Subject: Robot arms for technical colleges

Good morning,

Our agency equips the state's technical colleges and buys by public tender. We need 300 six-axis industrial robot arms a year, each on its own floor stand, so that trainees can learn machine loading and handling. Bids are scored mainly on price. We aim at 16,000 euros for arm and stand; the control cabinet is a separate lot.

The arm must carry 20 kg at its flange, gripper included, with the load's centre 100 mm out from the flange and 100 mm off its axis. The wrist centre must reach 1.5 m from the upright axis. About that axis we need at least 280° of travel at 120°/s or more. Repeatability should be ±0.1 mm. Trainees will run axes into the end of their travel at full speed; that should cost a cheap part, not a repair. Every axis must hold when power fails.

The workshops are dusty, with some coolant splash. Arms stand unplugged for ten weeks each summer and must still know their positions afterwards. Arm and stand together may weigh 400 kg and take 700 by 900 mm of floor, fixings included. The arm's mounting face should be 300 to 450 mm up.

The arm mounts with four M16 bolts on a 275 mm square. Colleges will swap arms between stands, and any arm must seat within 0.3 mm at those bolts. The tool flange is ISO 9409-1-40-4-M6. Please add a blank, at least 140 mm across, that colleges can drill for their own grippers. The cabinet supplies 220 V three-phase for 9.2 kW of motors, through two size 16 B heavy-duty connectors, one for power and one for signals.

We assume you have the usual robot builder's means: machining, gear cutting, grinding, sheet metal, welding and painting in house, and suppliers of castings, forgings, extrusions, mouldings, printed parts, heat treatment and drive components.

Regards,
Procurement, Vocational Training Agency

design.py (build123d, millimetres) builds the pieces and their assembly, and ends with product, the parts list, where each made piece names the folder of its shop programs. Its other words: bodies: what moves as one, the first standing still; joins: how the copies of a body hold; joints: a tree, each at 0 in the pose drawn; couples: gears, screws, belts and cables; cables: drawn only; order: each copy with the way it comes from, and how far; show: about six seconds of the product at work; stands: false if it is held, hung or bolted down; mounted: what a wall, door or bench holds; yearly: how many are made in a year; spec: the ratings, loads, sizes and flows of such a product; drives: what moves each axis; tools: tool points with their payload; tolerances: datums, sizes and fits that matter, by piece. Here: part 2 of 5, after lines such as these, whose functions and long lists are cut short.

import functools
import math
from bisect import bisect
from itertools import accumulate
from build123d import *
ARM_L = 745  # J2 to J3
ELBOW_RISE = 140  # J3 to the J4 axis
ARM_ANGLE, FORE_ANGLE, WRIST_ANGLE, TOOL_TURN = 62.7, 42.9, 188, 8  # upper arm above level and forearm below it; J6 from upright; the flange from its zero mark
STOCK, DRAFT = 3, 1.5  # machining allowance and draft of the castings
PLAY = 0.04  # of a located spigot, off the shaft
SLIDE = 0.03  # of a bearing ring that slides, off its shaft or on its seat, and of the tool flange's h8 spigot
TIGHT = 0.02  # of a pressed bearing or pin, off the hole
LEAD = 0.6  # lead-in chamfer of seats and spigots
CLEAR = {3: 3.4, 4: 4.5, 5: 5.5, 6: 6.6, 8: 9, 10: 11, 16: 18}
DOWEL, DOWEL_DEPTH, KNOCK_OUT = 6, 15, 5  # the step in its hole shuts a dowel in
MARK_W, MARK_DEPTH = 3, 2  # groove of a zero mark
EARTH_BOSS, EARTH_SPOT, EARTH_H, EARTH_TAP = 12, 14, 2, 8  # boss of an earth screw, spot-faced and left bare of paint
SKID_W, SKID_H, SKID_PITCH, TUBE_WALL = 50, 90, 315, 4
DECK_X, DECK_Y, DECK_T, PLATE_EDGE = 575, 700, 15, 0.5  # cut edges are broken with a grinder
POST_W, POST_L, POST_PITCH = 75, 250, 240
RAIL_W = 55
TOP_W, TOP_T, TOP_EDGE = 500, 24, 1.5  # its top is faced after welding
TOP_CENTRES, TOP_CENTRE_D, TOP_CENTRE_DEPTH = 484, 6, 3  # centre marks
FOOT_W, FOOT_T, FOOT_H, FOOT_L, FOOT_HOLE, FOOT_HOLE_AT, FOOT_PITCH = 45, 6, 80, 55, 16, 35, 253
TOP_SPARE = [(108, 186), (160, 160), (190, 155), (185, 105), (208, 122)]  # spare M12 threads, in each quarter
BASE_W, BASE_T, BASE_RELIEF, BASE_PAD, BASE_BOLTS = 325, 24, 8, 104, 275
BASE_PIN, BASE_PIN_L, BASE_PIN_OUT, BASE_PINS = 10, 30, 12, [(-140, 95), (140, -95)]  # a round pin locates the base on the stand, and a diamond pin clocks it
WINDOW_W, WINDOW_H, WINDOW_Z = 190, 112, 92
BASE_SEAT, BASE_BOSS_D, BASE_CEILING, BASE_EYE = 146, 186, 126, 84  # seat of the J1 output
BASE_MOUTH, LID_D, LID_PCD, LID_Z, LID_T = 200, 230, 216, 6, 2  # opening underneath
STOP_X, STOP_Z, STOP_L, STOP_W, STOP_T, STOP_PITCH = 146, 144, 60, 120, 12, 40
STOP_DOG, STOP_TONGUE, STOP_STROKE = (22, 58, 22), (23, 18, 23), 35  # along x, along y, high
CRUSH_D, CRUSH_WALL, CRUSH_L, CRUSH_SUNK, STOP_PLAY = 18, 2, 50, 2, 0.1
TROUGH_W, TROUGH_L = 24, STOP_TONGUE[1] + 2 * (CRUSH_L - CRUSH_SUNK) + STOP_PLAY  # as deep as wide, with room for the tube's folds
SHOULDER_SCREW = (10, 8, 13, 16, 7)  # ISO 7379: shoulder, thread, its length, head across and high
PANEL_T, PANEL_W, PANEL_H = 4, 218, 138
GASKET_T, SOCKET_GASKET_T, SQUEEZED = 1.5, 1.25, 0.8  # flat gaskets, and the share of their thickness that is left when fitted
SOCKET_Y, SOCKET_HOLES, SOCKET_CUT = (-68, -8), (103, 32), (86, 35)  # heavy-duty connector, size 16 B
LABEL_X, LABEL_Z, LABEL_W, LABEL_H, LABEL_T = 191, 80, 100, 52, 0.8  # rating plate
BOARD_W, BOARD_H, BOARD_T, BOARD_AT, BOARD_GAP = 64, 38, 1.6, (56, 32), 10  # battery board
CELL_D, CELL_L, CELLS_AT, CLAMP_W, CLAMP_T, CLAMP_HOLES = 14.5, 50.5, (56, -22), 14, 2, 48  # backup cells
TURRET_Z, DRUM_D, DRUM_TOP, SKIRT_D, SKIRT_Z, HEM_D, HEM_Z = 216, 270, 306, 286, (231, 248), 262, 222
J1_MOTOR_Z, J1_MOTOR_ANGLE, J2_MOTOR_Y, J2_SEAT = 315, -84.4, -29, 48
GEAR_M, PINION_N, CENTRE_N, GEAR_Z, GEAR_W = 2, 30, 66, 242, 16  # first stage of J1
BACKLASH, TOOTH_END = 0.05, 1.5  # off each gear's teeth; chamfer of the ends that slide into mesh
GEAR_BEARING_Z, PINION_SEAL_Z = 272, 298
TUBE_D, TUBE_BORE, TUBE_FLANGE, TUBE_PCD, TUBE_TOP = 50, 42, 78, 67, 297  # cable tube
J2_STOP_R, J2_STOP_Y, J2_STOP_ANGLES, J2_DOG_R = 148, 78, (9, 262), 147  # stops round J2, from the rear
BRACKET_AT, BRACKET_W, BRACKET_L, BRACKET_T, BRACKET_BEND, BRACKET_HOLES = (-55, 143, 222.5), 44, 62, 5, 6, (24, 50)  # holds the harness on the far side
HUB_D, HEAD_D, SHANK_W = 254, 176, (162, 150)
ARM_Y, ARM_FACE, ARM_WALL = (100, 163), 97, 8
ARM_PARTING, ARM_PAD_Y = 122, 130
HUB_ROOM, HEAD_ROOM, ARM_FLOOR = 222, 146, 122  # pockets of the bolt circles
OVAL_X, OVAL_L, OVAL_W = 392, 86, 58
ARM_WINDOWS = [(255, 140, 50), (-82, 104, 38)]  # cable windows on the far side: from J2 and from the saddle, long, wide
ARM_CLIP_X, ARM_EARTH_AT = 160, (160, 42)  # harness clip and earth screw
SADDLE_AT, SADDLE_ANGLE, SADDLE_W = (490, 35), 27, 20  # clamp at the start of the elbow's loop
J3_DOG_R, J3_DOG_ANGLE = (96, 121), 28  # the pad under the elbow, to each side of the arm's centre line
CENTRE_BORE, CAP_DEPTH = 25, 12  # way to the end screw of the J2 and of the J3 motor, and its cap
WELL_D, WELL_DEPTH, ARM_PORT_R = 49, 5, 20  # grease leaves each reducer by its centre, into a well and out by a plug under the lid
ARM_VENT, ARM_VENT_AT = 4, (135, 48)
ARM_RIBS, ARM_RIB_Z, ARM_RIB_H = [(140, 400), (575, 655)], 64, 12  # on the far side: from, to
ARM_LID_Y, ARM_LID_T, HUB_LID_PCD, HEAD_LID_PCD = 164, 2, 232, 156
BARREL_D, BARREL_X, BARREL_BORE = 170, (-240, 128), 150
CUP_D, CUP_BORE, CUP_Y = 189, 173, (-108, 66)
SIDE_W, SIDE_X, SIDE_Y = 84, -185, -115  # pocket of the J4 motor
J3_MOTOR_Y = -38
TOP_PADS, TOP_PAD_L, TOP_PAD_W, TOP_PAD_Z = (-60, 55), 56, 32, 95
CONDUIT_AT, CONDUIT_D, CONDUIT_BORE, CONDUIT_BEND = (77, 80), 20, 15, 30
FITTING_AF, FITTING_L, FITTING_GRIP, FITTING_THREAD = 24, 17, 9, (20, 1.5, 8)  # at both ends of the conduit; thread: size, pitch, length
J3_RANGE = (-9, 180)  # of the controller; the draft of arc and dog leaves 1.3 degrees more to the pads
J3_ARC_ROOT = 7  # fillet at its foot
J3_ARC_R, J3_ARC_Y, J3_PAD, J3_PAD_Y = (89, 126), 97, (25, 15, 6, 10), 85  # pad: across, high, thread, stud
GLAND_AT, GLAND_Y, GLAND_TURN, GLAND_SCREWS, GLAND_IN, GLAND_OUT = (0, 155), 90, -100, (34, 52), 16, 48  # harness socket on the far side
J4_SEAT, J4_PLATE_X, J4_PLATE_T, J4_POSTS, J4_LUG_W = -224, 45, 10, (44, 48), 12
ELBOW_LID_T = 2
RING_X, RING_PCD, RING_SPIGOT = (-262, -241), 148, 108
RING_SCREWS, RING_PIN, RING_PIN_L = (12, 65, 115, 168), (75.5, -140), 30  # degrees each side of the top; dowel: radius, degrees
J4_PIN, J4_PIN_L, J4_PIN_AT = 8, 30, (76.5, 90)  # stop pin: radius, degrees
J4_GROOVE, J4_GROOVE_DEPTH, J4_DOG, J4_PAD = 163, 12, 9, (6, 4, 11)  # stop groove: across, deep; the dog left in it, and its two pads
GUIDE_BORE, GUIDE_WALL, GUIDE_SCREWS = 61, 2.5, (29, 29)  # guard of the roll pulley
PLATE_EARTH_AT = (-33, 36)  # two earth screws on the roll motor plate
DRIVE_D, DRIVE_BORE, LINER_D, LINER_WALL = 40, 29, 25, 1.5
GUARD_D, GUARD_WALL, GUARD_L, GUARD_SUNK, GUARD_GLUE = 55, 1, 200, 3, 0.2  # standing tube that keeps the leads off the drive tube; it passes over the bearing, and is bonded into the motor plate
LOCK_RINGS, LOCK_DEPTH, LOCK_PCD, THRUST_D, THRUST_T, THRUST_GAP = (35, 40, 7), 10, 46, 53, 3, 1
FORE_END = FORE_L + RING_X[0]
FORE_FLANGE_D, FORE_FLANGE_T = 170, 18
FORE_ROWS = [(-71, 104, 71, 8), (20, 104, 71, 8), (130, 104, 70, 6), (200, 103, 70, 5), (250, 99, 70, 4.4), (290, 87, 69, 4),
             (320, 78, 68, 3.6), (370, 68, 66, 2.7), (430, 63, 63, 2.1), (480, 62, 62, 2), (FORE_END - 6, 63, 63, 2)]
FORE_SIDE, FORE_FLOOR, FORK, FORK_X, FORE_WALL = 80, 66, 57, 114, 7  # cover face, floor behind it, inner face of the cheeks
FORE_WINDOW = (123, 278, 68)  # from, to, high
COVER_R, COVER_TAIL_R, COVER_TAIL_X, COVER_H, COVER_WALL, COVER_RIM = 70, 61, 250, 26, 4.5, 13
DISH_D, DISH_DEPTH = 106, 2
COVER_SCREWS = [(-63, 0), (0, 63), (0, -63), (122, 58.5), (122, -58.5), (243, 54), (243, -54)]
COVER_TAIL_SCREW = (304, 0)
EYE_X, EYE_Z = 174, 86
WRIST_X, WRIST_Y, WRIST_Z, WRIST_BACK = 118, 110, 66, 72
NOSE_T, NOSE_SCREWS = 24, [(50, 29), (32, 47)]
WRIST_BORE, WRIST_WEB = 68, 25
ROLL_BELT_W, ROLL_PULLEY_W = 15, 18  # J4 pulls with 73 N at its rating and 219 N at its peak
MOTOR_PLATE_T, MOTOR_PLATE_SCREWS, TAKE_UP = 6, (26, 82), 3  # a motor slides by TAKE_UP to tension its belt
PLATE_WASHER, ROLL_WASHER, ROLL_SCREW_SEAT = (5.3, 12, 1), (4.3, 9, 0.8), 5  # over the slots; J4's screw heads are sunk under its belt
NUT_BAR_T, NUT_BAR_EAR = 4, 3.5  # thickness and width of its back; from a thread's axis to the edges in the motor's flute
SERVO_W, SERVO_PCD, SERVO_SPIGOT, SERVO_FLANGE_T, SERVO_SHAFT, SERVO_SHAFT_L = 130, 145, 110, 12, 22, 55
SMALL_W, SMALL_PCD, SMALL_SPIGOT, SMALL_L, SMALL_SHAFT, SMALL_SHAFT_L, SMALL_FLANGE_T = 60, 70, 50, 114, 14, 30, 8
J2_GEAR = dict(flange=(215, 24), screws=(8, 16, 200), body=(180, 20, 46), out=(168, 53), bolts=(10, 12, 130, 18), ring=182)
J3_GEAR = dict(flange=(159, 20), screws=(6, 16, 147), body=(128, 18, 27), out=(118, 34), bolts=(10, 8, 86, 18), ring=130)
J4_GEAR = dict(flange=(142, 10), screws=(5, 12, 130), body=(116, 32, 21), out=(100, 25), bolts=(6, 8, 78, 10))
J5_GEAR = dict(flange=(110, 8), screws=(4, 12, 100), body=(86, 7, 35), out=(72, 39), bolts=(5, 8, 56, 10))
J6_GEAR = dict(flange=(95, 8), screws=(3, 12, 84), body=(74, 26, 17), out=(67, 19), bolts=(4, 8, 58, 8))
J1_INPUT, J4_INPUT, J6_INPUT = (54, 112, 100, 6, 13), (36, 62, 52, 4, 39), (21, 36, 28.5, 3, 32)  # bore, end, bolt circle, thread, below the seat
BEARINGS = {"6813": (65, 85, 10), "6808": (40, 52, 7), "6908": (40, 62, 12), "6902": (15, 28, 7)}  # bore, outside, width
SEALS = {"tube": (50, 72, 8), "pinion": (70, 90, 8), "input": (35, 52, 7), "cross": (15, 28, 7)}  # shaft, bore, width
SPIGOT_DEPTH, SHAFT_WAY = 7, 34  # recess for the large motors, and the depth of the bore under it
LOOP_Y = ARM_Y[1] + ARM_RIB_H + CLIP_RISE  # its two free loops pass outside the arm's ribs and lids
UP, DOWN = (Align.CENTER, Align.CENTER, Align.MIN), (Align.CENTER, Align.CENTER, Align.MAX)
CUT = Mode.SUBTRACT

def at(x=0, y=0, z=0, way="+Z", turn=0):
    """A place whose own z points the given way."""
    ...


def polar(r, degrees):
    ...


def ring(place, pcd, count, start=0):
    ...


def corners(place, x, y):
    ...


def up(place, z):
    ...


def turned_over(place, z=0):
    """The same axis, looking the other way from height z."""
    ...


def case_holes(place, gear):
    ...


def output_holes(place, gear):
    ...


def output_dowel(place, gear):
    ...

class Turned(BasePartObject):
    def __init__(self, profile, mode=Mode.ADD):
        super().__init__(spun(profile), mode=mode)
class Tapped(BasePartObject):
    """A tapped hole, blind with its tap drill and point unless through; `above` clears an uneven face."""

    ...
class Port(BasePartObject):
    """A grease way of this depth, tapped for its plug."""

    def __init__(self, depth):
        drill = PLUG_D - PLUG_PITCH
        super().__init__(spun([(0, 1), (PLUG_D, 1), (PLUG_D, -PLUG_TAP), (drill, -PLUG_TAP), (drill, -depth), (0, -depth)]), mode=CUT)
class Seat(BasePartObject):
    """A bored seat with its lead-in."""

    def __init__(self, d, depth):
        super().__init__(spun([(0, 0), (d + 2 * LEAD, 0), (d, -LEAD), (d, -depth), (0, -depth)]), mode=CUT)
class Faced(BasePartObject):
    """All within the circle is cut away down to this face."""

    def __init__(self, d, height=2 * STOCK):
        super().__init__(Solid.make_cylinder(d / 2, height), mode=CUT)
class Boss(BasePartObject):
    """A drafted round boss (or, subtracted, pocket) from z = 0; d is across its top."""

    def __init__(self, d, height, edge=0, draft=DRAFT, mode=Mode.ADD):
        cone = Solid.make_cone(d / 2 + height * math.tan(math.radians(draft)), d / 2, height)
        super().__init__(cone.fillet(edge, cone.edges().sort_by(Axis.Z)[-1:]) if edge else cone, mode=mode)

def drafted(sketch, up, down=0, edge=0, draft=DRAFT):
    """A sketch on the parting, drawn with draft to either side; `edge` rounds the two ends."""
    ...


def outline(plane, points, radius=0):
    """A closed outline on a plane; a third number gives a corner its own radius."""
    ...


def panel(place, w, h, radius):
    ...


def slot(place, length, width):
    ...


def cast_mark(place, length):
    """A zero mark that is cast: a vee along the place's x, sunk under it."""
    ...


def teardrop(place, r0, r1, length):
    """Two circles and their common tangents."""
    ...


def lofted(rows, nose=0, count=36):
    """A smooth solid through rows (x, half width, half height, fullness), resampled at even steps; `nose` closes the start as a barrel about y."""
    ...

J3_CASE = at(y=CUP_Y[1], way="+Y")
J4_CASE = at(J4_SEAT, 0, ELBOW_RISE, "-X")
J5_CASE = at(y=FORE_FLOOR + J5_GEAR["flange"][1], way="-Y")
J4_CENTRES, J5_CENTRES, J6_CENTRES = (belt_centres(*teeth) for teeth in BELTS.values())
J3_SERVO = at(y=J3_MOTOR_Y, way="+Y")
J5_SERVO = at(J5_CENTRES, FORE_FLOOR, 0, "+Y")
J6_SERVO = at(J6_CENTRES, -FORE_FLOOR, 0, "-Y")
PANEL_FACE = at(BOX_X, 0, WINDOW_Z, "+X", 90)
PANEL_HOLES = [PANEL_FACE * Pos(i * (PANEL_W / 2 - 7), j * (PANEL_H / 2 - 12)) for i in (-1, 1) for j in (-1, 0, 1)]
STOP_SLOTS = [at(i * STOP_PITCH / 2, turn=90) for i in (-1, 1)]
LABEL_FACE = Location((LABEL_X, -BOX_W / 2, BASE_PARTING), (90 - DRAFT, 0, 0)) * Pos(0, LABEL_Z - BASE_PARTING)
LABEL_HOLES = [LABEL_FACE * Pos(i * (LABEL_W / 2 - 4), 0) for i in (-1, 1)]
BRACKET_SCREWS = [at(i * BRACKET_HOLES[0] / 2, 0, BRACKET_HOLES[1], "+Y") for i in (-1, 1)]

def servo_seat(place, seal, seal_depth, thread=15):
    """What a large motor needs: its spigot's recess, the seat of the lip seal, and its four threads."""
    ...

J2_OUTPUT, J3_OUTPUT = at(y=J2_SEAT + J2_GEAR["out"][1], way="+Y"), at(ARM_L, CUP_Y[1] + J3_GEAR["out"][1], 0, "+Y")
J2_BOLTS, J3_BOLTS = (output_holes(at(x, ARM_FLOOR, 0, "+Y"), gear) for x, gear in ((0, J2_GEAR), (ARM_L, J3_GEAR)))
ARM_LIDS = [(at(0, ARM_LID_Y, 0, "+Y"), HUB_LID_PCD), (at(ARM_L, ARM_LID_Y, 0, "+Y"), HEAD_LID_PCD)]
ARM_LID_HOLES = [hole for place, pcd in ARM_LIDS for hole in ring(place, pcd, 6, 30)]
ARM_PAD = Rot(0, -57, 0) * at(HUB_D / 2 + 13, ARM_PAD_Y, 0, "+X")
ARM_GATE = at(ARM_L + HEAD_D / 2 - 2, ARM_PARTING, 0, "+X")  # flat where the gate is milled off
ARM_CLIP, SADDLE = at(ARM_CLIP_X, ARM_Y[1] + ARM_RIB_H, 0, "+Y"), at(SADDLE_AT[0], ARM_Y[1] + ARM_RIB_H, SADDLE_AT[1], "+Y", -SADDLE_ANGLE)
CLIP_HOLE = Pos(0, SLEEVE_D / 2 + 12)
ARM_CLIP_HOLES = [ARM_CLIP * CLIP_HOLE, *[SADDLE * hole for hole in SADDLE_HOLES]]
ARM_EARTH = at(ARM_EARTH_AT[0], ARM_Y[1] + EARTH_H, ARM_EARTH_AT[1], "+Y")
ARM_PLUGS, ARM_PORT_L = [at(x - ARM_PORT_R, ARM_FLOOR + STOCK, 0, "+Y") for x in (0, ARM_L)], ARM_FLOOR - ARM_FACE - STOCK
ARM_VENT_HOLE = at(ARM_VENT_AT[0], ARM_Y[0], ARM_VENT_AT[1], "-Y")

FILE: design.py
@functools.cache
def arm_blank():
    """The outside as cast, parted at the floor of the two pockets."""
    parting = at(y=ARM_PARTING, way="-Y")
    with BuildPart() as arm:
        with BuildSketch(Plane(parting), mode=Mode.PRIVATE) as shape:
            Circle(HUB_D / 2)
            with Locations((ARM_L, 0)):
                Circle(HEAD_D / 2)
            Polygon((0, -SHANK_W[0] / 2), (ARM_L, -SHANK_W[1] / 2), (ARM_L, SHANK_W[1] / 2), (0, SHANK_W[0] / 2), align=None)
            fillet([v for v in shape.vertices() if abs(v.Y) > 1], 30)
        add(drafted(shape.sketch, ARM_PARTING - ARM_Y[0], ARM_Y[1] - ARM_PARTING, edge=6))
        for x, gear, room, pcd in ((0, J2_GEAR, HUB_ROOM, HUB_LID_PCD), (ARM_L, J3_GEAR, HEAD_ROOM, HEAD_LID_PCD)):
            with Locations(at(x, ARM_Y[0] + 1, 0, "-Y")):
                Boss(gear["out"][0] + 16, ARM_Y[0] - ARM_FACE + STOCK + 1)
            with Locations(at(x, ARM_Y[1] - 1, 0, "+Y")):
                Boss(pcd + 6, ARM_LID_Y - ARM_Y[1] + STOCK + 1)
            with Locations(at(x, ARM_LID_Y + STOCK, 0, "-Y")):
                Boss(room - 4, ARM_LID_Y - ARM_FLOOR, edge=6, draft=2.5, mode=CUT)
        for start, end in ARM_RIBS:
            for j in (-1, 1):
                add(drafted(slot(at((start + end) / 2, ARM_Y[1] - 1, j * ARM_RIB_Z, "+Y"), end - start, ARM_WALL), ARM_RIB_H + 1))
        add(drafted(slot(ARM_CLIP * at(0, 12, -ARM_RIB_H - 1, turn=90), 54, 20), ARM_RIB_H + 1))
        add(drafted(slot(SADDLE * at(z=-ARM_RIB_H - 1, turn=90), 68, SADDLE_W), ARM_RIB_H + 1))
        with Locations(up(ARM_EARTH, -EARTH_H)):
            Boss(EARTH_BOSS, EARTH_H + STOCK)
        # Zero-mark pads at both joints, which are also the stop dogs
        with BuildSketch(Plane(at(ARM_L, ARM_Y[0] + 1, 0, "-Y")), mode=Mode.PRIVATE) as sector:
            Circle(J3_DOG_R[1])
            Circle(J3_DOG_R[0], mode=CUT)
            Polygon((0, 0), polar(150, 180 - J3_DOG_ANGLE), polar(150, 180 + J3_DOG_ANGLE), align=None, mode=Mode.INTERSECT)
            fillet(sector.vertices(), 3)
        add(drafted(sector.sketch, 21))
        add(drafted(panel(at(J2_DOG_R, ARM_Y[0] + 1, 0, "-Y"), 34, 56, 3), 20))
        for x, length in ((J2_DOG_R, 40), (ARM_L - 108, 32)):
            extrude(outline(Plane.YZ.offset(x - length / 2), [(79, -2.5), (82.5, 0), (79, 2.5)]), length, mode=CUT)
        add(drafted(panel(Rot(0, -57, 0) * parting * Pos(HUB_D / 2), 26, 44, 3), 18 + ARM_PARTING - ARM_PAD_Y, 18 - ARM_PARTING + ARM_PAD_Y))
    return arm.part


@functools.cache
def arm_room():
    """The core: the hollow shank with its oval, and two cable windows."""
    start, end, taper = HUB_D / 2 + 4, ARM_L - HEAD_D / 2 - 6, (SHANK_W[0] - SHANK_W[1]) / ARM_L
    with BuildPart() as room:
        half = [SHANK_W[0] / 2 - taper * x / 2 - ARM_WALL for x in (start, end)]
        extrude(outline(Plane(at(y=ARM_Y[0] + ARM_WALL, way="+Y")), [(start, -half[0]), (end, -half[1]), (end, half[1]), (start, half[0])], 16), ARM_Y[1] - ARM_Y[0] - 2 * ARM_WALL)
        fillet(room.edges().filter_by(Plane.XZ), 5)
        add(drafted(slot(at(OVAL_X, ARM_Y[0] + ARM_WALL + 1, 0, "-Y"), OVAL_L + 1, OVAL_W + 1), 35, draft=3))
        for origin, (x, length, width) in zip((ARM_CLIP * Pos(-ARM_CLIP_X), SADDLE), ARM_WINDOWS):
            add(drafted(slot(origin * Pos(x, 0, -ARM_RIB_H - ARM_WALL - 1), length, width), 35, draft=3))
    return room.part


def make_upper_arm():
    with BuildPart() as arm:
        add(arm_blank())
        add(arm_room(), mode=CUT)
        for output, gear, (lid, pcd) in zip((J2_OUTPUT, J3_OUTPUT), (J2_GEAR, J3_GEAR), ARM_LIDS):
            with Locations(at(output.position.X, ARM_FACE, 0, "-Y")):
                Faced(gear["out"][0] + 20)
                Seat(gear["out"][0], output.position.Y - ARM_FACE)
            with Locations(lid):
                Faced(pcd + 12)
            with Locations(output):
                Faced(CENTRE_BORE, 30)
                Faced(WELL_D, WELL_DEPTH)
            with Locations(output_dowel(output, gear)):
                Faced(DOWEL - TIGHT, DOWEL_DEPTH)
                Faced(KNOCK_OUT, 30)
        with Locations(ARM_GATE):
            Faced(HEAD_D)
        with Locations(J2_BOLTS + J3_BOLTS):
            Faced(20)
            Cylinder(CLEAR[10] / 2, ARM_FLOOR - ARM_FACE, align=DOWN, mode=CUT)
        with Locations(ARM_LID_HOLES):
            Tapped(4, 9)
        with Locations([ARM_PAD * Pos(i * 12, 0) for i in (-1, 1)]):
            Tapped(6, 10, above=1)
        with Locations(ARM_CLIP_HOLES):
            Tapped(6, 11)
        with Locations(ARM_EARTH):
            Faced(EARTH_SPOT)
            Tapped(4, ARM_WALL + EARTH_H + 1, through=True)
        with Locations(ARM_PLUGS):
            Port(ARM_PORT_L)
        with Locations(ARM_VENT_HOLE):
            Cylinder(ARM_VENT / 2, 2 * ARM_WALL, align=DOWN, mode=CUT)
    return arm.part


# ================================================================ elbow housing
ROLL_FRONT, ROLL_REAR = at(BARREL_X[0], 0, ELBOW_RISE, "-X"), at(BARREL_X[1], 0, ELBOW_RISE, "+X", 90)
J4_PLATE = at(J4_PLATE_X, 0, ELBOW_RISE, "+X", 90)
J4_POST_HOLES = corners(J4_PLATE, 2 * J4_POSTS[0], 2 * J4_POSTS[1])
J4_TIE_HOLES = corners(up(J4_PLATE, -8), 62, 68)  # in the lugs, to screw the casting down for milling
ELBOW_LID_HOLES = [ROLL_REAR * Pos(*polar(BARREL_BORE / 2 + 5, a)) for a in (0, 55, 115, -115, -55)] + [ROLL_REAR * Pos(SIDE_Y + 7, j * (SIDE_W / 2 - 8)) for j in (-1, 1)]
TOP_PAD_HOLES = [at(x + i * 18, 0, ELBOW_RISE + TOP_PAD_Z) for x in TOP_PADS for i in (-1, 1)]
J3_STOPS = [(i, at(way="-Y", turn=180 + ARM_ANGLE - FORE_ANGLE + limit - i * J3_DOG_ANGLE)) for i, limit in zip((1, -1), J3_RANGE)]  # the dog's face at either limit
J3_BUFFERS = [face * Pos(sum(J3_DOG_R) / 2, -i * J3_PAD[1]) * Rot(-i * DRAFT, 0, 0) * at(z=-J3_PAD_Y, way="+Y" if i > 0 else "-Y") for i, face in J3_STOPS]
GLAND = at(GLAND_AT[0], GLAND_Y, GLAND_AT[1], "+Y", GLAND_TURN)
GLAND_HOLES = corners(GLAND, *GLAND_SCREWS)
CONDUIT = at(CONDUIT_AT[0], CUP_Y[0], CONDUIT_AT[1], "-Y")
CUP_NUB = at(way="-Y", turn=-115) * at(CUP_D / 2 + 9, way="+X")
BARREL_HOLE = at(-164, 0, ELBOW_RISE + BARREL_D / 2 - 1)
J4_DOG_FACE = ROLL_FRONT * Rot(0, 0, J4_PIN_AT[1] + 180)
J4_PADS = [J4_DOG_FACE * Pos(J4_GEAR["flange"][0] / 2 + 1 + J4_PAD[0] / 2, j * (J4_DOG + J4_PAD[1]) / 2, -J4_GROOVE_DEPTH) for j in (-1, 1)]
CUP_MARK = at(0, CUP_Y[1] - STOCK, 1.5 - CUP_D / 2, "+Y", 90)  # zero mark of J3: under the arm's when the forearm is square to it


@functools.cache
def elbow_blank():
    """The outside as cast, parted on y = 0."""
    front, rear, cup = BARREL_X[0] - STOCK, BARREL_X[1] + STOCK, CUP_D / 2
    with BuildPart() as elbow:
        with BuildSketch(Plane(at(z=ELBOW_RISE, way="-Y"))):
            Polygon((front, BARREL_D / 2), (front - 3, 0), (rear + 3, 0), (rear, BARREL_D / 2), align=None)
        revolve(axis=Axis((0, 0, ELBOW_RISE), (1, 0, 0)))
        with BuildSketch(Plane.XZ, mode=Mode.PRIVATE) as saddle:  # the motor cup and its walls up to the barrel
            with BuildLine():
                flare = polar(cup, 190)
                ThreePointArc(flare, (0, -cup), (cup, 0))
                Polyline((cup, 0), (cup, ELBOW_RISE - 15), (flare[0] - (ELBOW_RISE - 15 - flare[1]) * math.tan(math.radians(10)), ELBOW_RISE - 15), flare)
            make_face()
        add(drafted(saddle.sketch, -CUP_Y[0], CUP_Y[1] - STOCK))
        fillet([e for e in elbow.edges(Select.NEW) if e.bounding_box().max.X < -cup], 22)
        with BuildSketch(Plane(at(z=ELBOW_RISE, way="-Y")), mode=Mode.PRIVATE) as side:  # pocket of the J4 motor
            with BuildLine():
                r = SIDE_W / 2 + 3
                ThreePointArc((SIDE_X + SIDE_W / 2, r), (SIDE_X - 3, 0), (SIDE_X + SIDE_W / 2, -r))
                Polyline((SIDE_X + SIDE_W / 2, -r), (rear + 3, -r), (rear + 3, r), (SIDE_X + SIDE_W / 2, r))
            make_face()
        pocket = drafted(side.sketch, -SIDE_Y)
        add(pocket.fillet(3, [e for e in pocket.faces().sort_by(Axis.Y)[0].edges() if e.center().X < rear - 5]))
        fillet([e for e in elbow.edges(Select.NEW) if e.bounding_box().min.X < -cup - 15 and e.bounding_box().min.Y > CUP_Y[0] + 1], 6)
        for x in TOP_PADS:
            pad = outline(Plane.XY.offset(ELBOW_RISE + BARREL_D / 2 - 6), [(x + i * TOP_PAD_L / 2 + i * (j == 0), j * TOP_PAD_W / 2, 12 * abs(j)) for i in (1, -1) for j in (-i, 0, i)])
            add(extrude(pad, 30, mode=Mode.PRIVATE) & drafted(panel(at(x, 0, ELBOW_RISE + TOP_PAD_Z - 20, "-Y"), 2 * TOP_PAD_L, 40 + 2 * STOCK, 2), TOP_PAD_W, TOP_PAD_W))
        add(drafted(panel(at(BARREL_X[0] + 4, 1.5 - BARREL_D / 2, ELBOW_RISE, "-Y"), 20, 2.5, 0.5), 3, draft=-10), mode=CUT)  # zero mark
        add(drafted(panel(at(way="-Y", turn=-115) * Pos(cup), 18, 20, 4), 14, 14))
        with Locations(at(y=CUP_Y[1] - STOCK - 1, way="+Y")):
            Boss(J3_GEAR["flange"][0] + 4, 2 * STOCK + 1)
        with Locations(up(GLAND, -40)):
            Boss(74, 40 + STOCK)
        with BuildSketch(Plane.XZ, mode=Mode.PRIVATE) as arc:  # of the J3 stops
            Circle(J3_ARC_R[1])
            Circle(J3_ARC_R[0], mode=CUT)
            for i, face in J3_STOPS:
                with Locations(at(way="-Y").inverse() * face * Pos(0, i * (CUP_D - J3_PAD[1]))):
                    Rectangle(2 * CUP_D, 2 * CUP_D, mode=CUT)
        with BuildPart(mode=Mode.PRIVATE) as stops:
            add(drafted(arc.sketch, 0, J3_ARC_Y))
            fillet(stops.edges().filter_by_position(Axis.Y, 1, J3_ARC_Y - 1).sort_by_distance((0, 0, 0))[:2], 4)
            add(drafted(saddle.sketch, 0, CUP_Y[1] - STOCK))
            foot = stops.edges().filter_by_position(Axis.Y, CUP_Y[1] - STOCK - 0.1, CUP_Y[1] - STOCK + 0.1)
            fillet([e for e in foot if e.center().Z > 40 and math.hypot(e.center().X, e.center().Z) < J3_DOG_R[1] - 11], J3_ARC_ROOT)
        add(stops.part)
        with Locations(at(y=CUP_Y[0] - 1, way="+Y")):  # the motor cup draws with its half
            Boss(CUP_BORE - 4, J3_MOTOR_Y - STOCK - CUP_Y[0] + 1, draft=1.5, mode=CUT)
    return elbow.part


def grease_room():
    """The second core: the room between the J3 motor and its reducer, with its print."""
    bore, floor = J3_GEAR["body"][0] - 2 * STOCK, J3_MOTOR_Y + 23 - CUP_Y[1]
    with BuildPart() as room:
        with Locations(J3_CASE):
            Turned([(0, floor), (CUP_D - 26, floor, 5), (CUP_D - 26, -36), (bore, -24), (bore, STOCK), (bore - 4, 40), (0, 40)])
    return room.part


@functools.cache
def elbow_room():
    """The core: barrel, motor pocket and the cable corners over the cup, open at both ends."""
    wall, seat, rear = 7, J4_GEAR["body"], BARREL_X[1] + STOCK + 8
    with BuildPart() as room:
        with Locations(at(z=ELBOW_RISE, way="+X")):
            Turned([(0, BARREL_X[0] - 8), (J4_GEAR["flange"][0] - 4, BARREL_X[0] - 8), (J4_GEAR["flange"][0] - 4, J4_SEAT - STOCK), (seat[0] - 6, J4_SEAT - STOCK),
                    (seat[0] - 6, J4_SEAT + seat[1] + 6), (BARREL_BORE, J4_SEAT + seat[1] + 18, 4), (BARREL_BORE, rear), (0, rear)])
        for start, end, corner in ((SIDE_X + 24, rear, 12), (SIDE_X + 33, BARREL_X[1] - 18, 6)):  # the pocket's corners stay full only at its ends, for the cover's screws
            extrude(panel(at(start, SIDE_Y / 2 + 3, ELBOW_RISE, "+X", 90), -SIDE_Y - 6, SIDE_W - 12, corner), end - start)
        extrude(outline(Plane.XZ.offset(-52), [(-98, 58), (CUP_D / 2 - wall - 2, 58), (CUP_D / 2 - wall - 2, 122), (-106, 122)], 5), 52 - CUP_Y[0] - wall)
        with Locations(at(y=CUP_Y[0] - 9, way="+Y")):
            Cylinder(CUP_BORE / 2 + 6, CUP_Y[1] - CUP_Y[0] + 20, align=UP, mode=CUT)
        for post in corners(at(z=STOCK), 2 * J4_POSTS[0], 2 * J4_POSTS[1]):  # lugs of the J4 motor plate
            outward = math.degrees(math.atan2(post.position.Y, post.position.X))
            extrude(slot(J4_PLATE * post * Rot(0, 0, outward) * Pos(12), 36, J4_LUG_W), -27, mode=CUT)
            extrude(slot(J4_PLATE * post * Rot(0, 0, outward) * Pos(-9, 0, -12), 32, J4_LUG_W), -10, mode=CUT)
        with Locations(BARREL_HOLE):
            Turned([(0, 0), (30, 0), (22, -16), (0, -16)], mode=CUT)
    return room.part


def stop_groove():
    with BuildSketch(Plane(J4_DOG_FACE)) as groove:
        Circle(J4_GROOVE / 2)
        Rectangle(J4_GROOVE, J4_DOG, align=(Align.MIN, Align.CENTER), mode=CUT)
        Circle(J4_GEAR["flange"][0] / 2 + 1)
        fillet([v for v in groove.vertices() if v.X > J4_GROOVE / 2 - 2], 3.2)
    return groove.sketch


def make_elbow_housing():
    with BuildPart() as elbow:
        add(elbow_blank())
        add([elbow_room(), grease_room()], mode=CUT)
        with Locations(ROLL_FRONT, ROLL_REAR):
            Box(300, 300, 12, align=UP, mode=CUT)
        with Locations(ROLL_FRONT):
            Seat(J4_GEAR["flange"][0] + 2, J4_SEAT - BARREL_X[0])
        extrude(stop_groove(), -J4_GROOVE_DEPTH, mode=CUT)
        with Locations(J4_CASE):
            Seat(J4_GEAR["body"][0], J4_GEAR["body"][1] + 9)
        with Locations(J3_CASE):
            Faced(J3_GEAR["flange"][0] + 8)
            Seat(J3_GEAR["body"][0], J3_GEAR["body"][1] + 2)
        extrude(slot(CUP_MARK * Pos(MARK_W / 2), 2 * MARK_W, MARK_W), -8, mode=CUT)
        with Locations(turned_over(J3_SERVO)):
            Faced(CUP_BORE - 5)
        servo_seat(J3_SERVO, SEALS["input"], SPIGOT_DEPTH + 9)
        with Locations([at(x, 0, ELBOW_RISE + TOP_PAD_Z) for x in TOP_PADS]):
            Box(TOP_PAD_L + 8, TOP_PAD_W + 8, 2 * STOCK, align=UP, mode=CUT)
        with Locations(GLAND):
            Faced(80, 10)
            Seat(32, 30)
        with Locations(J3_BUFFERS):
            Tapped(J3_PAD[2], J3_PAD[3] + 2, above=1)
        with Locations(J4_POST_HOLES):
            Faced(19)
            Tapped(5, 12)
        with Locations(J4_TIE_HOLES):
            Cylinder(CLEAR[5] / 2, 14, align=DOWN, mode=CUT)
        with Locations(case_holes(J3_CASE, J3_GEAR)):
            Tapped(6, 18)
        with Locations(case_holes(J4_CASE, J4_GEAR)):
            Tapped(5, 12)
        with Locations(ELBOW_LID_HOLES + GLAND_HOLES):
            Tapped(4, 9)
        with Locations(TOP_PAD_HOLES):
            Tapped(6, 11)
        with Locations(CUP_NUB):
            Port(50)
        with Locations(BARREL_HOLE):
            Tapped(6, 8, above=3)
        with Locations(CONDUIT):
            Cylinder(FITTING_THREAD[0] / 2, 11, align=DOWN, mode=CUT)
            Cylinder((FITTING_THREAD[0] - FITTING_THREAD[1]) / 2, 15, align=DOWN, mode=CUT)
    return elbow.part


# ================================================================ forearm and its covers
FORE_FLANGE = at(FORE_END, way="+X")
FORE_BOLTS = [at(FORE_END - FORE_FLANGE_T, way="-X") * Pos(*polar(RING_PCD / 2, i * a)) for a in RING_SCREWS for i in (-1, 1)]
FORE_PIN, STOP_PIN = (at(FORE_END, way="-X") * Pos(*polar(*spot)) for spot in (RING_PIN, J4_PIN_AT))
FORE_JACK = Rot(180, 0, 0) * turned_over(FORE_PIN)  # thread opposite the dowel, to push the flange off the ring

SIDES = [at(y=-FORE_SIDE, way="-Y"), at(y=FORE_SIDE, way="+Y")]
FLOORS = [side * Pos(0, 0, FORE_FLOOR - FORE_SIDE) for side in SIDES]
FORE_COLLAR = 131
FORE_EARTH = at(FORE_WINDOW[1] + 10, FORE_FLOOR, 0, "+Y", 180)  # under the far cover, left bare of paint


def belt_room(floor, stock=0):
    return teardrop(floor * Pos(0, 0, stock), COVER_R - COVER_RIM - stock, COVER_TAIL_R - COVER_RIM - stock, COVER_TAIL_X)


def motor_plate_holes(place):
    return corners(place, *MOTOR_PLATE_SCREWS)


@functools.cache
def forearm_blank():
    """The outside as cast, parted on z = 0."""
    slope = math.tan(math.radians(DRAFT))
    with BuildPart() as forearm:
        add(lofted(FORE_ROWS, nose=FORE_ROWS[0][2]))
        with Locations(FORE_FLANGE):
            Turned([(0, STOCK + 3), (FORE_FLANGE_D, STOCK), (FORE_FLANGE_D, -FORE_FLANGE_T - STOCK + 1), (FORE_COLLAR + 6, -FORE_FLANGE_T - STOCK), (116, -FORE_FLANGE_T - 16), (0, -FORE_FLANGE_T - 16)])
        side = FORE_SIDE + STOCK + 90 * slope
        for i in (-1, 1):
            extrude(outline(Plane.YZ, [(i * side, 0), (i * (side - 90 * slope), 90), (i * 130, 90), (i * 130, -90), (i * (side - 90 * slope), -90)]), 350, both=True, mode=CUT)
        fork = panel(at(FORK_X - 150), 300, 2 * FORK, 14)
        add(drafted(fork, 80, 80, draft=-1.2), mode=CUT)
        add(drafted(slot(at(EYE_X), 32, 24), EYE_Z, edge=2, draft=1))
        cast_mark(at(0, FORK, FORE_ROWS[0][2] - 0.5, turn=90), 18)  # zero mark of J5, on the far cheek
    return forearm.part


@functools.cache
def forearm_room():
    """The core: motor bay with its windows, the sunk belt rooms, and the tube."""
    inner = [(x, min(y - FORE_WALL, FORK - 1), z - FORE_WALL, min(n, 3.5)) for x, y, z, n in FORE_ROWS[2:-2]]
    with BuildPart() as room:
        add(lofted([(FORK_X + FORE_WALL + 1, *inner[0][1:]), *inner[1:], (480, 54, 54, 2), (FORE_END - 25, 51, 51, 2), (FORE_END + 12, 51, 51, 2)], count=20))
        extrude(panel(at((FORE_WINDOW[0] + FORE_WINDOW[1]) / 2, way="-Y"), FORE_WINDOW[1] - FORE_WINDOW[0], FORE_WINDOW[2], 5), FORE_SIDE, both=True)
        for floor in FLOORS:
            extrude(belt_room(floor, STOCK), 20)
    return room.part


def make_forearm():
    with BuildPart() as forearm:
        add(forearm_blank())
        add(forearm_room(), mode=CUT)
        with Locations(*SIDES, FORE_FLANGE):
            Box(800, 200, 12, align=UP, mode=CUT)
        for floor in FLOORS:
            extrude(belt_room(floor), 20, mode=CUT)
        with Locations(FLOORS):
            Seat(J5_GEAR["body"][0], 12)
        with Locations(FORE_FLANGE):
            Seat(RING_SPIGOT, 6)
            Turned([(FORE_COLLAR, -FORE_FLANGE_T), (200, -FORE_FLANGE_T), (200, -FORE_FLANGE_T - 10), (FORE_COLLAR, -FORE_FLANGE_T - 10)], mode=CUT)
        with Locations(FORE_BOLTS):
            Cylinder(CLEAR[8] / 2, FORE_FLANGE_T, align=DOWN, mode=CUT)
        with Locations(FORE_PIN):
            Faced(DOWEL, FORE_FLANGE_T)
        with Locations(FORE_JACK):
            Tapped(6, FORE_FLANGE_T, through=True)
        with Locations([side * Pos(*p) for side in SIDES for p in [*COVER_SCREWS, COVER_TAIL_SCREW]]):
            Tapped(5, 11)
        with Locations([hole for floor in FLOORS for hole in case_holes(floor, J5_GEAR)]):
            Tapped(4, 11, through=True)
        with Locations(motor_plate_holes(J5_SERVO) + motor_plate_holes(J6_SERVO)):
            Tapped(5, 10.5)
        with Locations(FORE_EARTH):
            Tapped(4, 11, through=True)
        with Locations(at(EYE_X, 0, EYE_Z)):
            Tapped(8, 14)
    return forearm.part


COVER_SEAT, COVER_TAIL_SEAT, COVER_STOCK = 16, 7, 2


def cover_crown(inset):
    """All above the cover's face, which sinks toward the tail to meet the forearm."""
    with BuildSketch(Plane.XZ) as crown:
        with BuildLine():
            TangentArc((195, COVER_H - inset), (320, 7 - inset), tangent=(1, 0))
            Polyline((320, 7 - inset), (320, 40), (-90, 40), (-90, COVER_H - inset), (195, COVER_H - inset))
        make_face()
    return Solid.extrude(crown.sketch.face().moved(Pos(0, -100)), Vector(0, 200, 0))


@functools.cache
def cover_blank():
    """The cover as cast, parted at its rim."""
    parting = at(z=-COVER_STOCK)
    with BuildPart() as cover:
        add(drafted(teardrop(parting, COVER_R, COVER_TAIL_R, COVER_TAIL_X), COVER_H + 4, draft=2))
        add(cover_crown(0), mode=CUT)
        fillet([e for e in cover.edges() if e.bounding_box().min.Z > 1 and not (e.geom_type == GeomType.LINE and e.bounding_box().size.X < 1)], 6)
        with Locations(at(z=COVER_H)):
            Turned([(0, 1), (DISH_D + 6, 1), (DISH_D - 12, -DISH_DEPTH), (0, -DISH_DEPTH)], mode=CUT)
    return cover.part


@functools.cache
def cover_room():
    """The core: the room for the belt, between the screw bosses."""
    parting = at(z=-COVER_STOCK)
    with BuildPart() as room:
        add(drafted(teardrop(parting, COVER_R - 6, COVER_TAIL_R - 6, COVER_TAIL_X), COVER_H + 4, draft=2))
        add(cover_crown(COVER_WALL), mode=CUT)
        with Locations(at(z=COVER_H - DISH_DEPTH - 4)):
            Turned([(0, 0), (DISH_D - 10, 0), (DISH_D + 14, 4), (0, 4)], mode=CUT)
        with Locations([parting * Pos(*p) for p in [*COVER_SCREWS, COVER_TAIL_SCREW]]):
            Cone(11, 12.5, COVER_H + 4, align=UP, mode=CUT)
    return room.part


def make_forearm_cover():
    with BuildPart() as cover:
        add(cover_blank())
        add(cover_room(), mode=CUT)
        Box(800, 200, 2 * COVER_STOCK, align=DOWN, mode=CUT)
        with Locations([(*p, COVER_SEAT) for p in COVER_SCREWS]):
            Faced(15, COVER_H)
            Hole(CLEAR[5] / 2, COVER_H)
        with Locations((*COVER_TAIL_SCREW, COVER_TAIL_SEAT - 3)):
            Faced(9.5, COVER_H)
            Hole(CLEAR[5] / 2, COVER_H)
    return cover.part


# ================================================================ wrist body
J5_OUTPUT = at(y=J5_CASE.position.Y - J5_GEAR["out"][1], way="-Y")
J5_BOLTS = output_holes(at(y=WRIST_WEB, way="-Y"), J5_GEAR)
TRUNNION, TRUNNION_D, TRUNNION_T, TRUNNION_PCD = at(y=8 - WRIST_Y / 2, way="-Y"), 85, 8, 77
NOSE_HOLES = [at(i * x, j * y, WRIST_Z) for x, y in NOSE_SCREWS for i in (-1, 1) for j in (-1, 1)]
WRIST_PLUGS = [(at(z=-WRIST_BACK, way="-Z"), WRIST_BACK - WRIST_BORE / 2 + 2), (at(-WRIST_X / 2 - 1, 0, 46, "-X"), 38)]  # grease inlet and outlet, with their depths
WRIST_MARK = at(WRIST_X / 2 - 0.5, WRIST_Y / 2, 0, "+Y")  # zero mark of J5, beside the cheek's when the wrist is straight


@functools.cache
def wrist_blank():
    """The wrist body as cast, parted on y = 0; both pockets draw with the halves."""
    half, face = WRIST_X / 2 + 1, WRIST_Y / 2 + 2
    with BuildPart() as wrist:
        add(drafted(outline(Plane.XZ, [(-half, WRIST_Z + 4, 2), (-half, -WRIST_BACK, 36), (half, -WRIST_BACK, 36), (half, WRIST_Z + 4, 2)]), face, face, draft=1.2))
        with Locations(at(y=-face, way="+Y")):
            Boss(WRIST_BORE - 9, face - 1, edge=4, mode=CUT)
        with Locations(at(y=face, way="-Y")):
            Boss(J5_GEAR["body"][0] - 3, face - J5_OUTPUT.position.Y - 5, edge=3, mode=CUT)
    return wrist.part


def make_wrist_body():
    with BuildPart() as wrist:
        add(wrist_blank())
        with Locations(at(y=-WRIST_Y / 2, way="-Y"), at(y=WRIST_Y / 2, way="+Y"), at(z=WRIST_Z)):
            Box(200, 200, 10, align=UP, mode=CUT)
        with Locations(at(y=WRIST_Y / 2, way="+Y")):
            Seat(J5_GEAR["body"][0] + 3, WRIST_Y / 2 - J5_OUTPUT.position.Y - 3)
        with Locations(turned_over(J5_OUTPUT, -3)):
            Seat(J5_GEAR["out"][0], 3)
        with Locations(TRUNNION * Pos(0, 0, TRUNNION_T)):
            Seat(TRUNNION_D + 1, TRUNNION_T)
        with Locations(TRUNNION):
            Seat(WRIST_BORE, WRIST_WEB - TRUNNION.position.Y)
        with Locations(at(z=WRIST_Z)):
            Seat(J6_GEAR["body"][0], 4)
            Cylinder(24, WRIST_Z - 20, align=DOWN, mode=CUT)
        with Locations(J5_BOLTS):
            Cylinder(CLEAR[5] / 2, 14, align=DOWN, mode=CUT)
        with Locations(ring(TRUNNION, TRUNNION_PCD, 6, 0)):
            Tapped(4, 10)
        with Locations(NOSE_HOLES):
            Tapped(5, 12)
        for plug, depth in WRIST_PLUGS:
            with Locations(plug):
                Port(depth)
        extrude(slot(WRIST_MARK * Pos(MARK_W / 2), 2 * MARK_W, MARK_W), -8, mode=CUT)
    return wrist.part


# ================================================================ stand
def hollow_section(w, h, length):
    with BuildPart() as tube:
        with BuildSketch():
            RectangleRounded(w, h, 2 * TUBE_WALL)
            RectangleRounded(w - 2 * TUBE_WALL, h - 2 * TUBE_WALL, TUBE_WALL, mode=CUT)
        extrude(amount=length / 2, both=True)
    return tube.part


def make_skid():
    return hollow_section(SKID_H, SKID_W, DECK_X)


def make_post():
    return hollow_section(POST_W, POST_W, POST_L)


def make_rail():
    return hollow_section(RAIL_W, RAIL_W, POST_PITCH - POST_W)


def make_deck():
    with BuildPart() as deck:
        extrude(panel(at(), DECK_X, DECK_Y, 4), DECK_T)
        chamfer(deck.edges().filter_by(Plane.XY), PLATE_EDGE)
        with Locations(corners(at(), POST_PITCH, POST_PITCH)):
            Hole(8)  # vents of the posts
    return deck.part


TOP_PIN_HOLES, TOP_MARKS = [at(*spot, TOP_T) for spot in BASE_PINS], [at(0, j * TOP_CENTRES / 2, TOP_T) for j in (-1, 1)]
TOP_PINS = [turned_over(at(x, y, TOP_T, turn=math.degrees(math.atan2(y, x)))) for x, y in BASE_PINS]  # x lies along the line between them


def top_outline():
    return panel(at(), TOP_W, TOP_W, 4)


def make_top_plate():
    with BuildPart() as top:
        extrude(top_outline(), TOP_T)
        chamfer(top.faces().sort_by(Axis.Z)[-1].edges(), TOP_EDGE)
        chamfer(top.faces().sort_by(Axis.Z)[0].edges(), PLATE_EDGE)
        with Locations(TOP_PIN_HOLES):
            Hole((BASE_PIN - TIGHT) / 2, BASE_PIN_L - BASE_PIN_OUT + 1)
        with Locations(TOP_MARKS):
            Hole(TOP_CENTRE_D / 2, TOP_CENTRE_DEPTH)
        with Locations(corners(at(z=TOP_T), BASE_BOLTS, BASE_BOLTS)):
            Tapped(16, TOP_T, through=True)
        with Locations([hole for x, y in TOP_SPARE for hole in corners(at(z=TOP_T), 2 * x, 2 * y)]):
            Tapped(12, TOP_T, through=True)
    return top.part


FOOT_BEND = 8


def make_foot():
    with BuildPart() as foot:
        extrude(outline(Plane.YZ, [(0, 0, FOOT_BEND + FOOT_T), (FOOT_L, 0), (FOOT_L, FOOT_T), (FOOT_T, FOOT_T, FOOT_BEND), (FOOT_T, FOOT_H), (0, FOOT_H)]), FOOT_W / 2, both=True)
        with Locations((0, FOOT_HOLE_AT, FOOT_T)):
            Hole(FOOT_HOLE / 2)
    return foot.part


# ================================================================ plates and covers
SOCKETS = [Pos(y, 0, PANEL_T) for y in SOCKET_Y]
SOCKET_SCREWS = [hole for socket in SOCKETS for hole in corners(socket, *SOCKET_HOLES[::-1])]
BOARD_HOLES, BOARD_PLUGS = (BOARD_W - 8, BOARD_H - 8), (10, 11)
BOARD_POSTS = corners(at(*BOARD_AT, 0, "-Z"), *BOARD_HOLES)
CELL_CLAMP = at(*CELLS_AT, 0, "-Z")
CELL_CLAMP_HOLES = [Pos(i * CLAMP_HOLES / 2, 0) for i in (-1, 1)]
EARTH_STUD = at(22, -46, 0, "-Z", 180)  # its spot is left bare of paint


def make_connector_panel():
    with BuildPart() as plate:
        with BuildSketch():
            RectangleRounded(PANEL_W, PANEL_H, 5)
            with Locations([(y, 0) for y in SOCKET_Y]):
                RectangleRounded(*SOCKET_CUT[::-1], 2, mode=CUT)
        extrude(amount=PANEL_T)
        with Locations([PANEL_FACE.inverse() * hole for hole in PANEL_HOLES]):
            Hole(CLEAR[5] / 2)
        with Locations(SOCKET_SCREWS + [EARTH_STUD]):
            Tapped(4, PANEL_T, through=True)
        with Locations(BOARD_POSTS + [CELL_CLAMP * hole for hole in CELL_CLAMP_HOLES]):
            Tapped(3, PANEL_T, through=True)
    return plate.part


def make_panel_gasket():
    with BuildPart() as gasket:
        extrude(panel(at(), PANEL_W, PANEL_H, 5), GASKET_T)
        extrude(panel(at(), WINDOW_W, WINDOW_H, 8), GASKET_T, mode=CUT)
        with Locations([PANEL_FACE.inverse() * hole for hole in PANEL_HOLES]):
            Hole(CLEAR[5] / 2)
    return gasket.part


def make_cell_clamp():
    w, length, h = 2 * CELL_D + 0.6, CELL_L + 0.6, CELL_D + 0.2
    with BuildPart() as clamp:
        extrude(panel(at(), w + 2 * CLAMP_T, length + 2 * CLAMP_T, 3), h + CLAMP_T)
        extrude(slot(at(), CLAMP_HOLES + CLAMP_W, CLAMP_W), CLAMP_T)
        Box(w, length, h, align=UP, mode=CUT)
        with GridLocations(CELL_D, 0, 2, 1):
            Box(3, 2 * length, CELL_D / 2 + 2, align=UP, mode=CUT)  # ways for the leads
        with Locations(CELL_CLAMP_HOLES):
            Hole(CLEAR[3] / 2)
    return clamp.part


def make_battery_board():
    with BuildPart() as board:
        with BuildSketch():
            Rectangle(BOARD_W, BOARD_H)
            with GridLocations(*BOARD_HOLES, 2, 2):
                Circle(1.6, mode=CUT)
        extrude(amount=BOARD_T)
    return board.part


def make_rating_plate():
    with BuildPart() as plate:
        extrude(panel(at(), LABEL_W, LABEL_H, 4), LABEL_T)
        with Locations([LABEL_FACE.inverse() * hole for hole in LABEL_HOLES]):
            Hole(CLEAR[3] / 2)
    return plate.part


def round_lid(pcd, thickness):
    with BuildPart() as lid:
        with BuildSketch():
            Circle(pcd / 2 + 6)
            with PolarLocations(pcd / 2, 6, 30):
                Circle(CLEAR[4] / 2, mode=CUT)
        extrude(amount=thickness)
    return lid.part


def make_base_lid():
    return round_lid(LID_PCD, LID_T)


def make_shoulder_lid():
    return round_lid(HUB_LID_PCD, ARM_LID_T)


def make_elbow_lid():
    return round_lid(HEAD_LID_PCD, ARM_LID_T)


def make_rear_cover():
    with BuildPart() as cover:
        with BuildSketch():
            Circle(BARREL_D / 2 - 1)
            with Locations((SIDE_Y / 2 + 1, 0)):
                RectangleRounded(-SIDE_Y - 1, SIDE_W - 3, 4)
            with Locations([ROLL_REAR.inverse() * hole for hole in ELBOW_LID_HOLES]):
                Circle(CLEAR[4] / 2, mode=CUT)
        extrude(amount=ELBOW_LID_T)
    return cover.part


CRUSH_SEATS = [at(0, i * (STOP_TONGUE[1] / 2 - CRUSH_SUNK), -TROUGH_W / 2, way) for i, way in ((-1, "-Y"), (1, "+Y"))]


def stop_plate():
    return panel(at(), STOP_L, STOP_W, 4)


def stop_dog():
    return panel(at(z=STOP_T), *STOP_DOG[:2], 5)


def stop_tongue():
    return panel(at(), *STOP_TONGUE[:2], 1)


def stop_slots():
    return [slot(place, 2 * STOP_STROKE + SHOULDER_SCREW[0], SHOULDER_SCREW[0] + STOP_PLAY) for place in STOP_SLOTS]


def make_stop_block():
    with BuildPart() as block:
        extrude(stop_plate(), STOP_T)
        extrude(stop_dog(), STOP_DOG[2])
        extrude(stop_tongue(), -STOP_TONGUE[2])
        for way in stop_slots():
            extrude(way, STOP_T, mode=CUT)
        with Locations(CRUSH_SEATS):
            Faced(CRUSH_D + STOP_PLAY, CRUSH_SUNK)
    return block.part


def make_crush_tube():
    with BuildPart() as tube:
        with BuildSketch():
            Circle(CRUSH_D / 2)
            Circle(CRUSH_D / 2 - CRUSH_WALL, mode=CUT)
        extrude(amount=CRUSH_L)
    return tube.part


BRACKET_CLIP = at(0, LOOP_Y - BRACKET_AT[1], 0, "-Z")


def make_harness_bracket():
    with BuildPart() as bracket:
        corner = [(0, 0, BRACKET_BEND + BRACKET_T), (BRACKET_L, 0), (BRACKET_L, BRACKET_T), (BRACKET_T, BRACKET_T, BRACKET_BEND), (BRACKET_T, BRACKET_L), (0, BRACKET_L)]
        extrude(outline(Plane.YZ, corner), BRACKET_W / 2, both=True)
        with Locations(BRACKET_SCREWS):
            Faced(CLEAR[6], BRACKET_T)
        with Locations(BRACKET_CLIP * CLIP_HOLE):
            Tapped(6, BRACKET_T, through=True)
    return bracket.part


def small_screws(place):
    return ring(place, SMALL_PCD, 4, 45)


def belt_slots(places, width):
    """Slots in which screws or a spigot slide while a belt is tensioned."""
    return [slot(place, width + TAKE_UP, width) for place in places]


def make_motor_plate():
    """The motor is screwed to it from behind, through the plain holes of its flange; plate and motor slide as one."""
    top = at(z=MOTOR_PLATE_T)
    with BuildPart() as plate:
        extrude(outline(Plane.XY, [(i * x, j * y) for i, j, order in ((1, 1, 1), (-1, 1, -1), (-1, -1, 1), (1, -1, -1)) for x, y in [(35, 32), (21, 47)][::order]], 3), MOTOR_PLATE_T)
        with Locations(at(way="-Z")):
            Seat(SMALL_SPIGOT, MOTOR_PLATE_T)
        with Locations(small_screws(top)):
            Tapped(4, MOTOR_PLATE_T, through=True)
        for way in belt_slots(motor_plate_holes(top), CLEAR[5]):
            extrude(way, -MOTOR_PLATE_T, mode=CUT)
    return plate.part


def make_nut_bar():
    """Lies behind the J4 motor's flange with an ear in two of its flutes, so that the screws are worked from the rear alone."""
    hole = polar(SMALL_PCD / 2, 45)[0]
    ear, end, back = hole - NUT_BAR_EAR, SMALL_W / 2 - 0.5, SMALL_W / 2 + 0.5
    half = [(ear, back, 1), (ear, ear, 3.2), (end, ear, 1), (end, back + NUT_BAR_T, 5)]
    with BuildPart() as bar:
        extrude(outline(Plane.XY, [*half, *[(-x, y, r) for x, y, r in half[::-1]]]), NUT_BAR_T)
        with Locations(small_screws(at(z=NUT_BAR_T))[:2]):
            Tapped(4, NUT_BAR_T, through=True)
    return bar.part


ROLL_MOTOR_SEAT = at(-J4_CENTRES, 0, J4_PLATE_T)
ROLL_SLOTS = [([ROLL_MOTOR_SEAT], SMALL_SPIGOT + 0.2, J4_PLATE_T), (small_screws(ROLL_MOTOR_SEAT), ROLL_WASHER[1] + 1, J4_PLATE_T - ROLL_SCREW_SEAT), (small_screws(ROLL_MOTOR_SEAT), CLEAR[4], J4_PLATE_T)]  # wide, deep
PLATE_EARTHS = [at(PLATE_EARTH_AT[0], j * PLATE_EARTH_AT[1], J4_PLATE_T, turn=20 * j) for j in (1, -1)]
GUIDE_HOLES = [Pos(GUIDE_SCREWS[0], j * GUIDE_SCREWS[1]) for j in (-1, 1)]
GUARD_FLOOR = at(z=GUARD_SUNK, way="-Z")


def make_roll_motor_plate():
    (x, y), end, bearing = J4_POSTS, -round(J4_CENTRES) - 34, BEARINGS["6808"]
    half = [(34, 22, 8), (x + 9, y + 3, 6), (x - 3, y + 9, 6), (20, 36, 8), (-20, 36, 8), (3 - x, y + 9, 6), (-x - 9, y + 3, 6), (-x - 3, 33, 6), (end, 33, 9)]
    with BuildPart() as plate:
        extrude(outline(Plane.XY, [*half, *[(a, -b, r) for a, b, r in half[::-1]]]), J4_PLATE_T)
        for places, width, depth in ROLL_SLOTS:
            for way in belt_slots(places, width):
                extrude(way, -depth, mode=CUT)
        with Locations(at(way="-Z")):
            Seat(GUARD_D + GUARD_GLUE, GUARD_SUNK)
        with Locations(GUARD_FLOOR):  # the bearing's outer ring floats in it: the reducer alone locates the drive tube
            Seat(bearing[1] + SLIDE, J4_PLATE_T - GUARD_SUNK)
        with Locations(corners(at(), 2 * x, 2 * y)):
            Hole(CLEAR[5] / 2)
        with Locations([up(hole, J4_PLATE_T) for hole in GUIDE_HOLES] + PLATE_EARTHS):
            Tapped(4, J4_PLATE_T, through=True)
    return plate.part


# ================================================================ turned pieces and gears
def spur_outline(teeth, module):
    """Involute teeth, 20 degrees, the first on +x."""
    pitch = module * teeth / 2
    base, tip, root = pitch * math.cos(math.radians(20)), pitch + module, pitch - 1.25 * module
    involute = lambda r: math.tan(a := math.acos(min(base / r, 1))) - a
    half = lambda r: math.degrees((math.pi * module / 2 - BACKLASH) / (2 * pitch) + involute(pitch) - involute(r))
    start, edges = max(base, root + 0.3 * module), []
    radii = [start, (start + tip) / 2, tip]
    for k in range(teeth):
        a = 360 * k / teeth
        rise, fall = ([polar(r, a + i * half(r)) for r in radii] for i in (-1, 1))
        foot = half(start) + math.degrees(0.12 * module / root)
        edges += [Edge.make_line(polar(root, a - foot), rise[0]), Edge.make_three_point_arc(*rise), Edge.make_line(rise[2], fall[2]),
                  Edge.make_three_point_arc(*fall[::-1]), Edge.make_line(fall[0], polar(root, a + foot)), Edge.make_line(polar(root, a + foot), polar(root, a + 360 / teeth - foot))]
    return Face(Wire(edges))


def cut_teeth(teeth, low, high):
    with Locations(at(z=low)):
        add(Solid.make_cylinder(GEAR_M * (teeth / 2 + 2), high - low) - Solid.extrude(spur_outline(teeth, GEAR_M), Vector(0, 0, high - low)), mode=CUT)


def keyway(bore, width, depth, low, high):
    with Locations(at(bore / 4 + depth / 2, 0, low)):
        Box(bore / 2 + depth, width, high - low, align=UP, mode=CUT)


# Profiles are (diameter, z[, chamfer]), from the bore at one end round the outside to the bore at the other.
J1_INPUT_Z = TURRET_Z + J1_INPUT[4]
CENTRE_GEAR = [(J1_INPUT[1], J1_INPUT_Z - 2, 0.4), (J1_INPUT[1] + 8, J1_INPUT_Z - 2, 0.5), (J1_INPUT[1] + 8, GEAR_Z, 1), (GEAR_M * (CENTRE_N + 2), GEAR_Z), (GEAR_M * (CENTRE_N + 2), GEAR_Z + GEAR_W, TOOTH_END),
               (70, GEAR_Z + GEAR_W, 1), (70, GEAR_BEARING_Z), (65.01, GEAR_BEARING_Z), (65.01, GEAR_BEARING_Z + 9.5, LEAD), (J1_INPUT[0], GEAR_BEARING_Z + 9.5, LEAD), (J1_INPUT[0], J1_INPUT_Z), (J1_INPUT[1], J1_INPUT_Z)]
PINION_TEETH = (J1_MOTOR_Z - GEAR_Z - GEAR_W - 1, J1_MOTOR_Z - GEAR_Z + 1)
END_SCREW_Z, KEY_END, PINION_NECK = 67, 35, (GEAR_M * (PINION_N - 2.75), 30)
PINION = [(SERVO_SHAFT, SPIGOT_DEPTH, LEAD), (SEALS["pinion"][0], SPIGOT_DEPTH, LEAD), (SEALS["pinion"][0], PINION_NECK[1], TOOTH_END), PINION_NECK, (PINION_NECK[0], PINION_TEETH[0]), (GEAR_M * (PINION_N + 2), PINION_TEETH[0]), (GEAR_M * (PINION_N + 2), PINION_TEETH[1], TOOTH_END),
          (12, PINION_TEETH[1]), (12, END_SCREW_Z), (CLEAR[6], END_SCREW_Z), (CLEAR[6], SERVO_SHAFT_L), (SERVO_SHAFT, SERVO_SHAFT_L)]
CABLE_TUBE = [(TUBE_BORE, -6, 1.5), (TUBE_FLANGE, -6, 0.5), (TUBE_FLANGE, 0), (TUBE_D - PLAY, 0), (TUBE_D - PLAY, TUBE_TOP - BASE_SEAT, 1), (TUBE_BORE, TUBE_TOP - BASE_SEAT, 1.5)]
J4_INPUT_X, J4_OUTPUT_X, J4_BEARING_X = J4_SEAT + J4_INPUT[4], J4_SEAT - J4_GEAR["out"][1], J4_PLATE_X + GUARD_SUNK
GUIDE_X = J4_PLATE_X + J4_PLATE_T
ROLL_PULLEY_X, PULLEY_SEAT = GUIDE_X + 1.5, LOCK_RINGS[0] - 0.02
DRIVE_END = ROLL_PULLEY_X + ROLL_PULLEY_W + 1.5
DRIVE_TUBE = [(DRIVE_BORE, J4_INPUT_X - 4), (J4_INPUT[0] - PLAY, J4_INPUT_X - 4, 0.4), (J4_INPUT[0] - PLAY, J4_INPUT_X), (J4_INPUT[1], J4_INPUT_X), (J4_INPUT[1], J4_INPUT_X + 6, 0.4),
              (DRIVE_D + 2.5, J4_INPUT_X + 6), (DRIVE_D + 2.5, J4_BEARING_X), (DRIVE_D + 0.01, J4_BEARING_X), (DRIVE_D + 0.01, ROLL_PULLEY_X, LEAD), (PULLEY_SEAT, ROLL_PULLEY_X), (PULLEY_SEAT, DRIVE_END, LEAD), (DRIVE_BORE, DRIVE_END)]
LINER_X, LINER_BORE = (RING_X[0] - 4, DRIVE_END + 12), LINER_D - 2 * LINER_WALL
CABLE_LINER = [(LINER_BORE, LINER_X[0], LEAD), (LINER_D, LINER_X[0], 0.4), (LINER_D, LINER_X[1], 0.4), (LINER_BORE, LINER_X[1], LEAD)]
GUARD_BORE = GUARD_D - 2 * GUARD_WALL
TUBE_GUARD = [(GUARD_BORE, 0), (GUARD_D, 0, 0.3), (GUARD_D, GUARD_L, 0.3), (GUARD_BORE, GUARD_L, 0.3)]
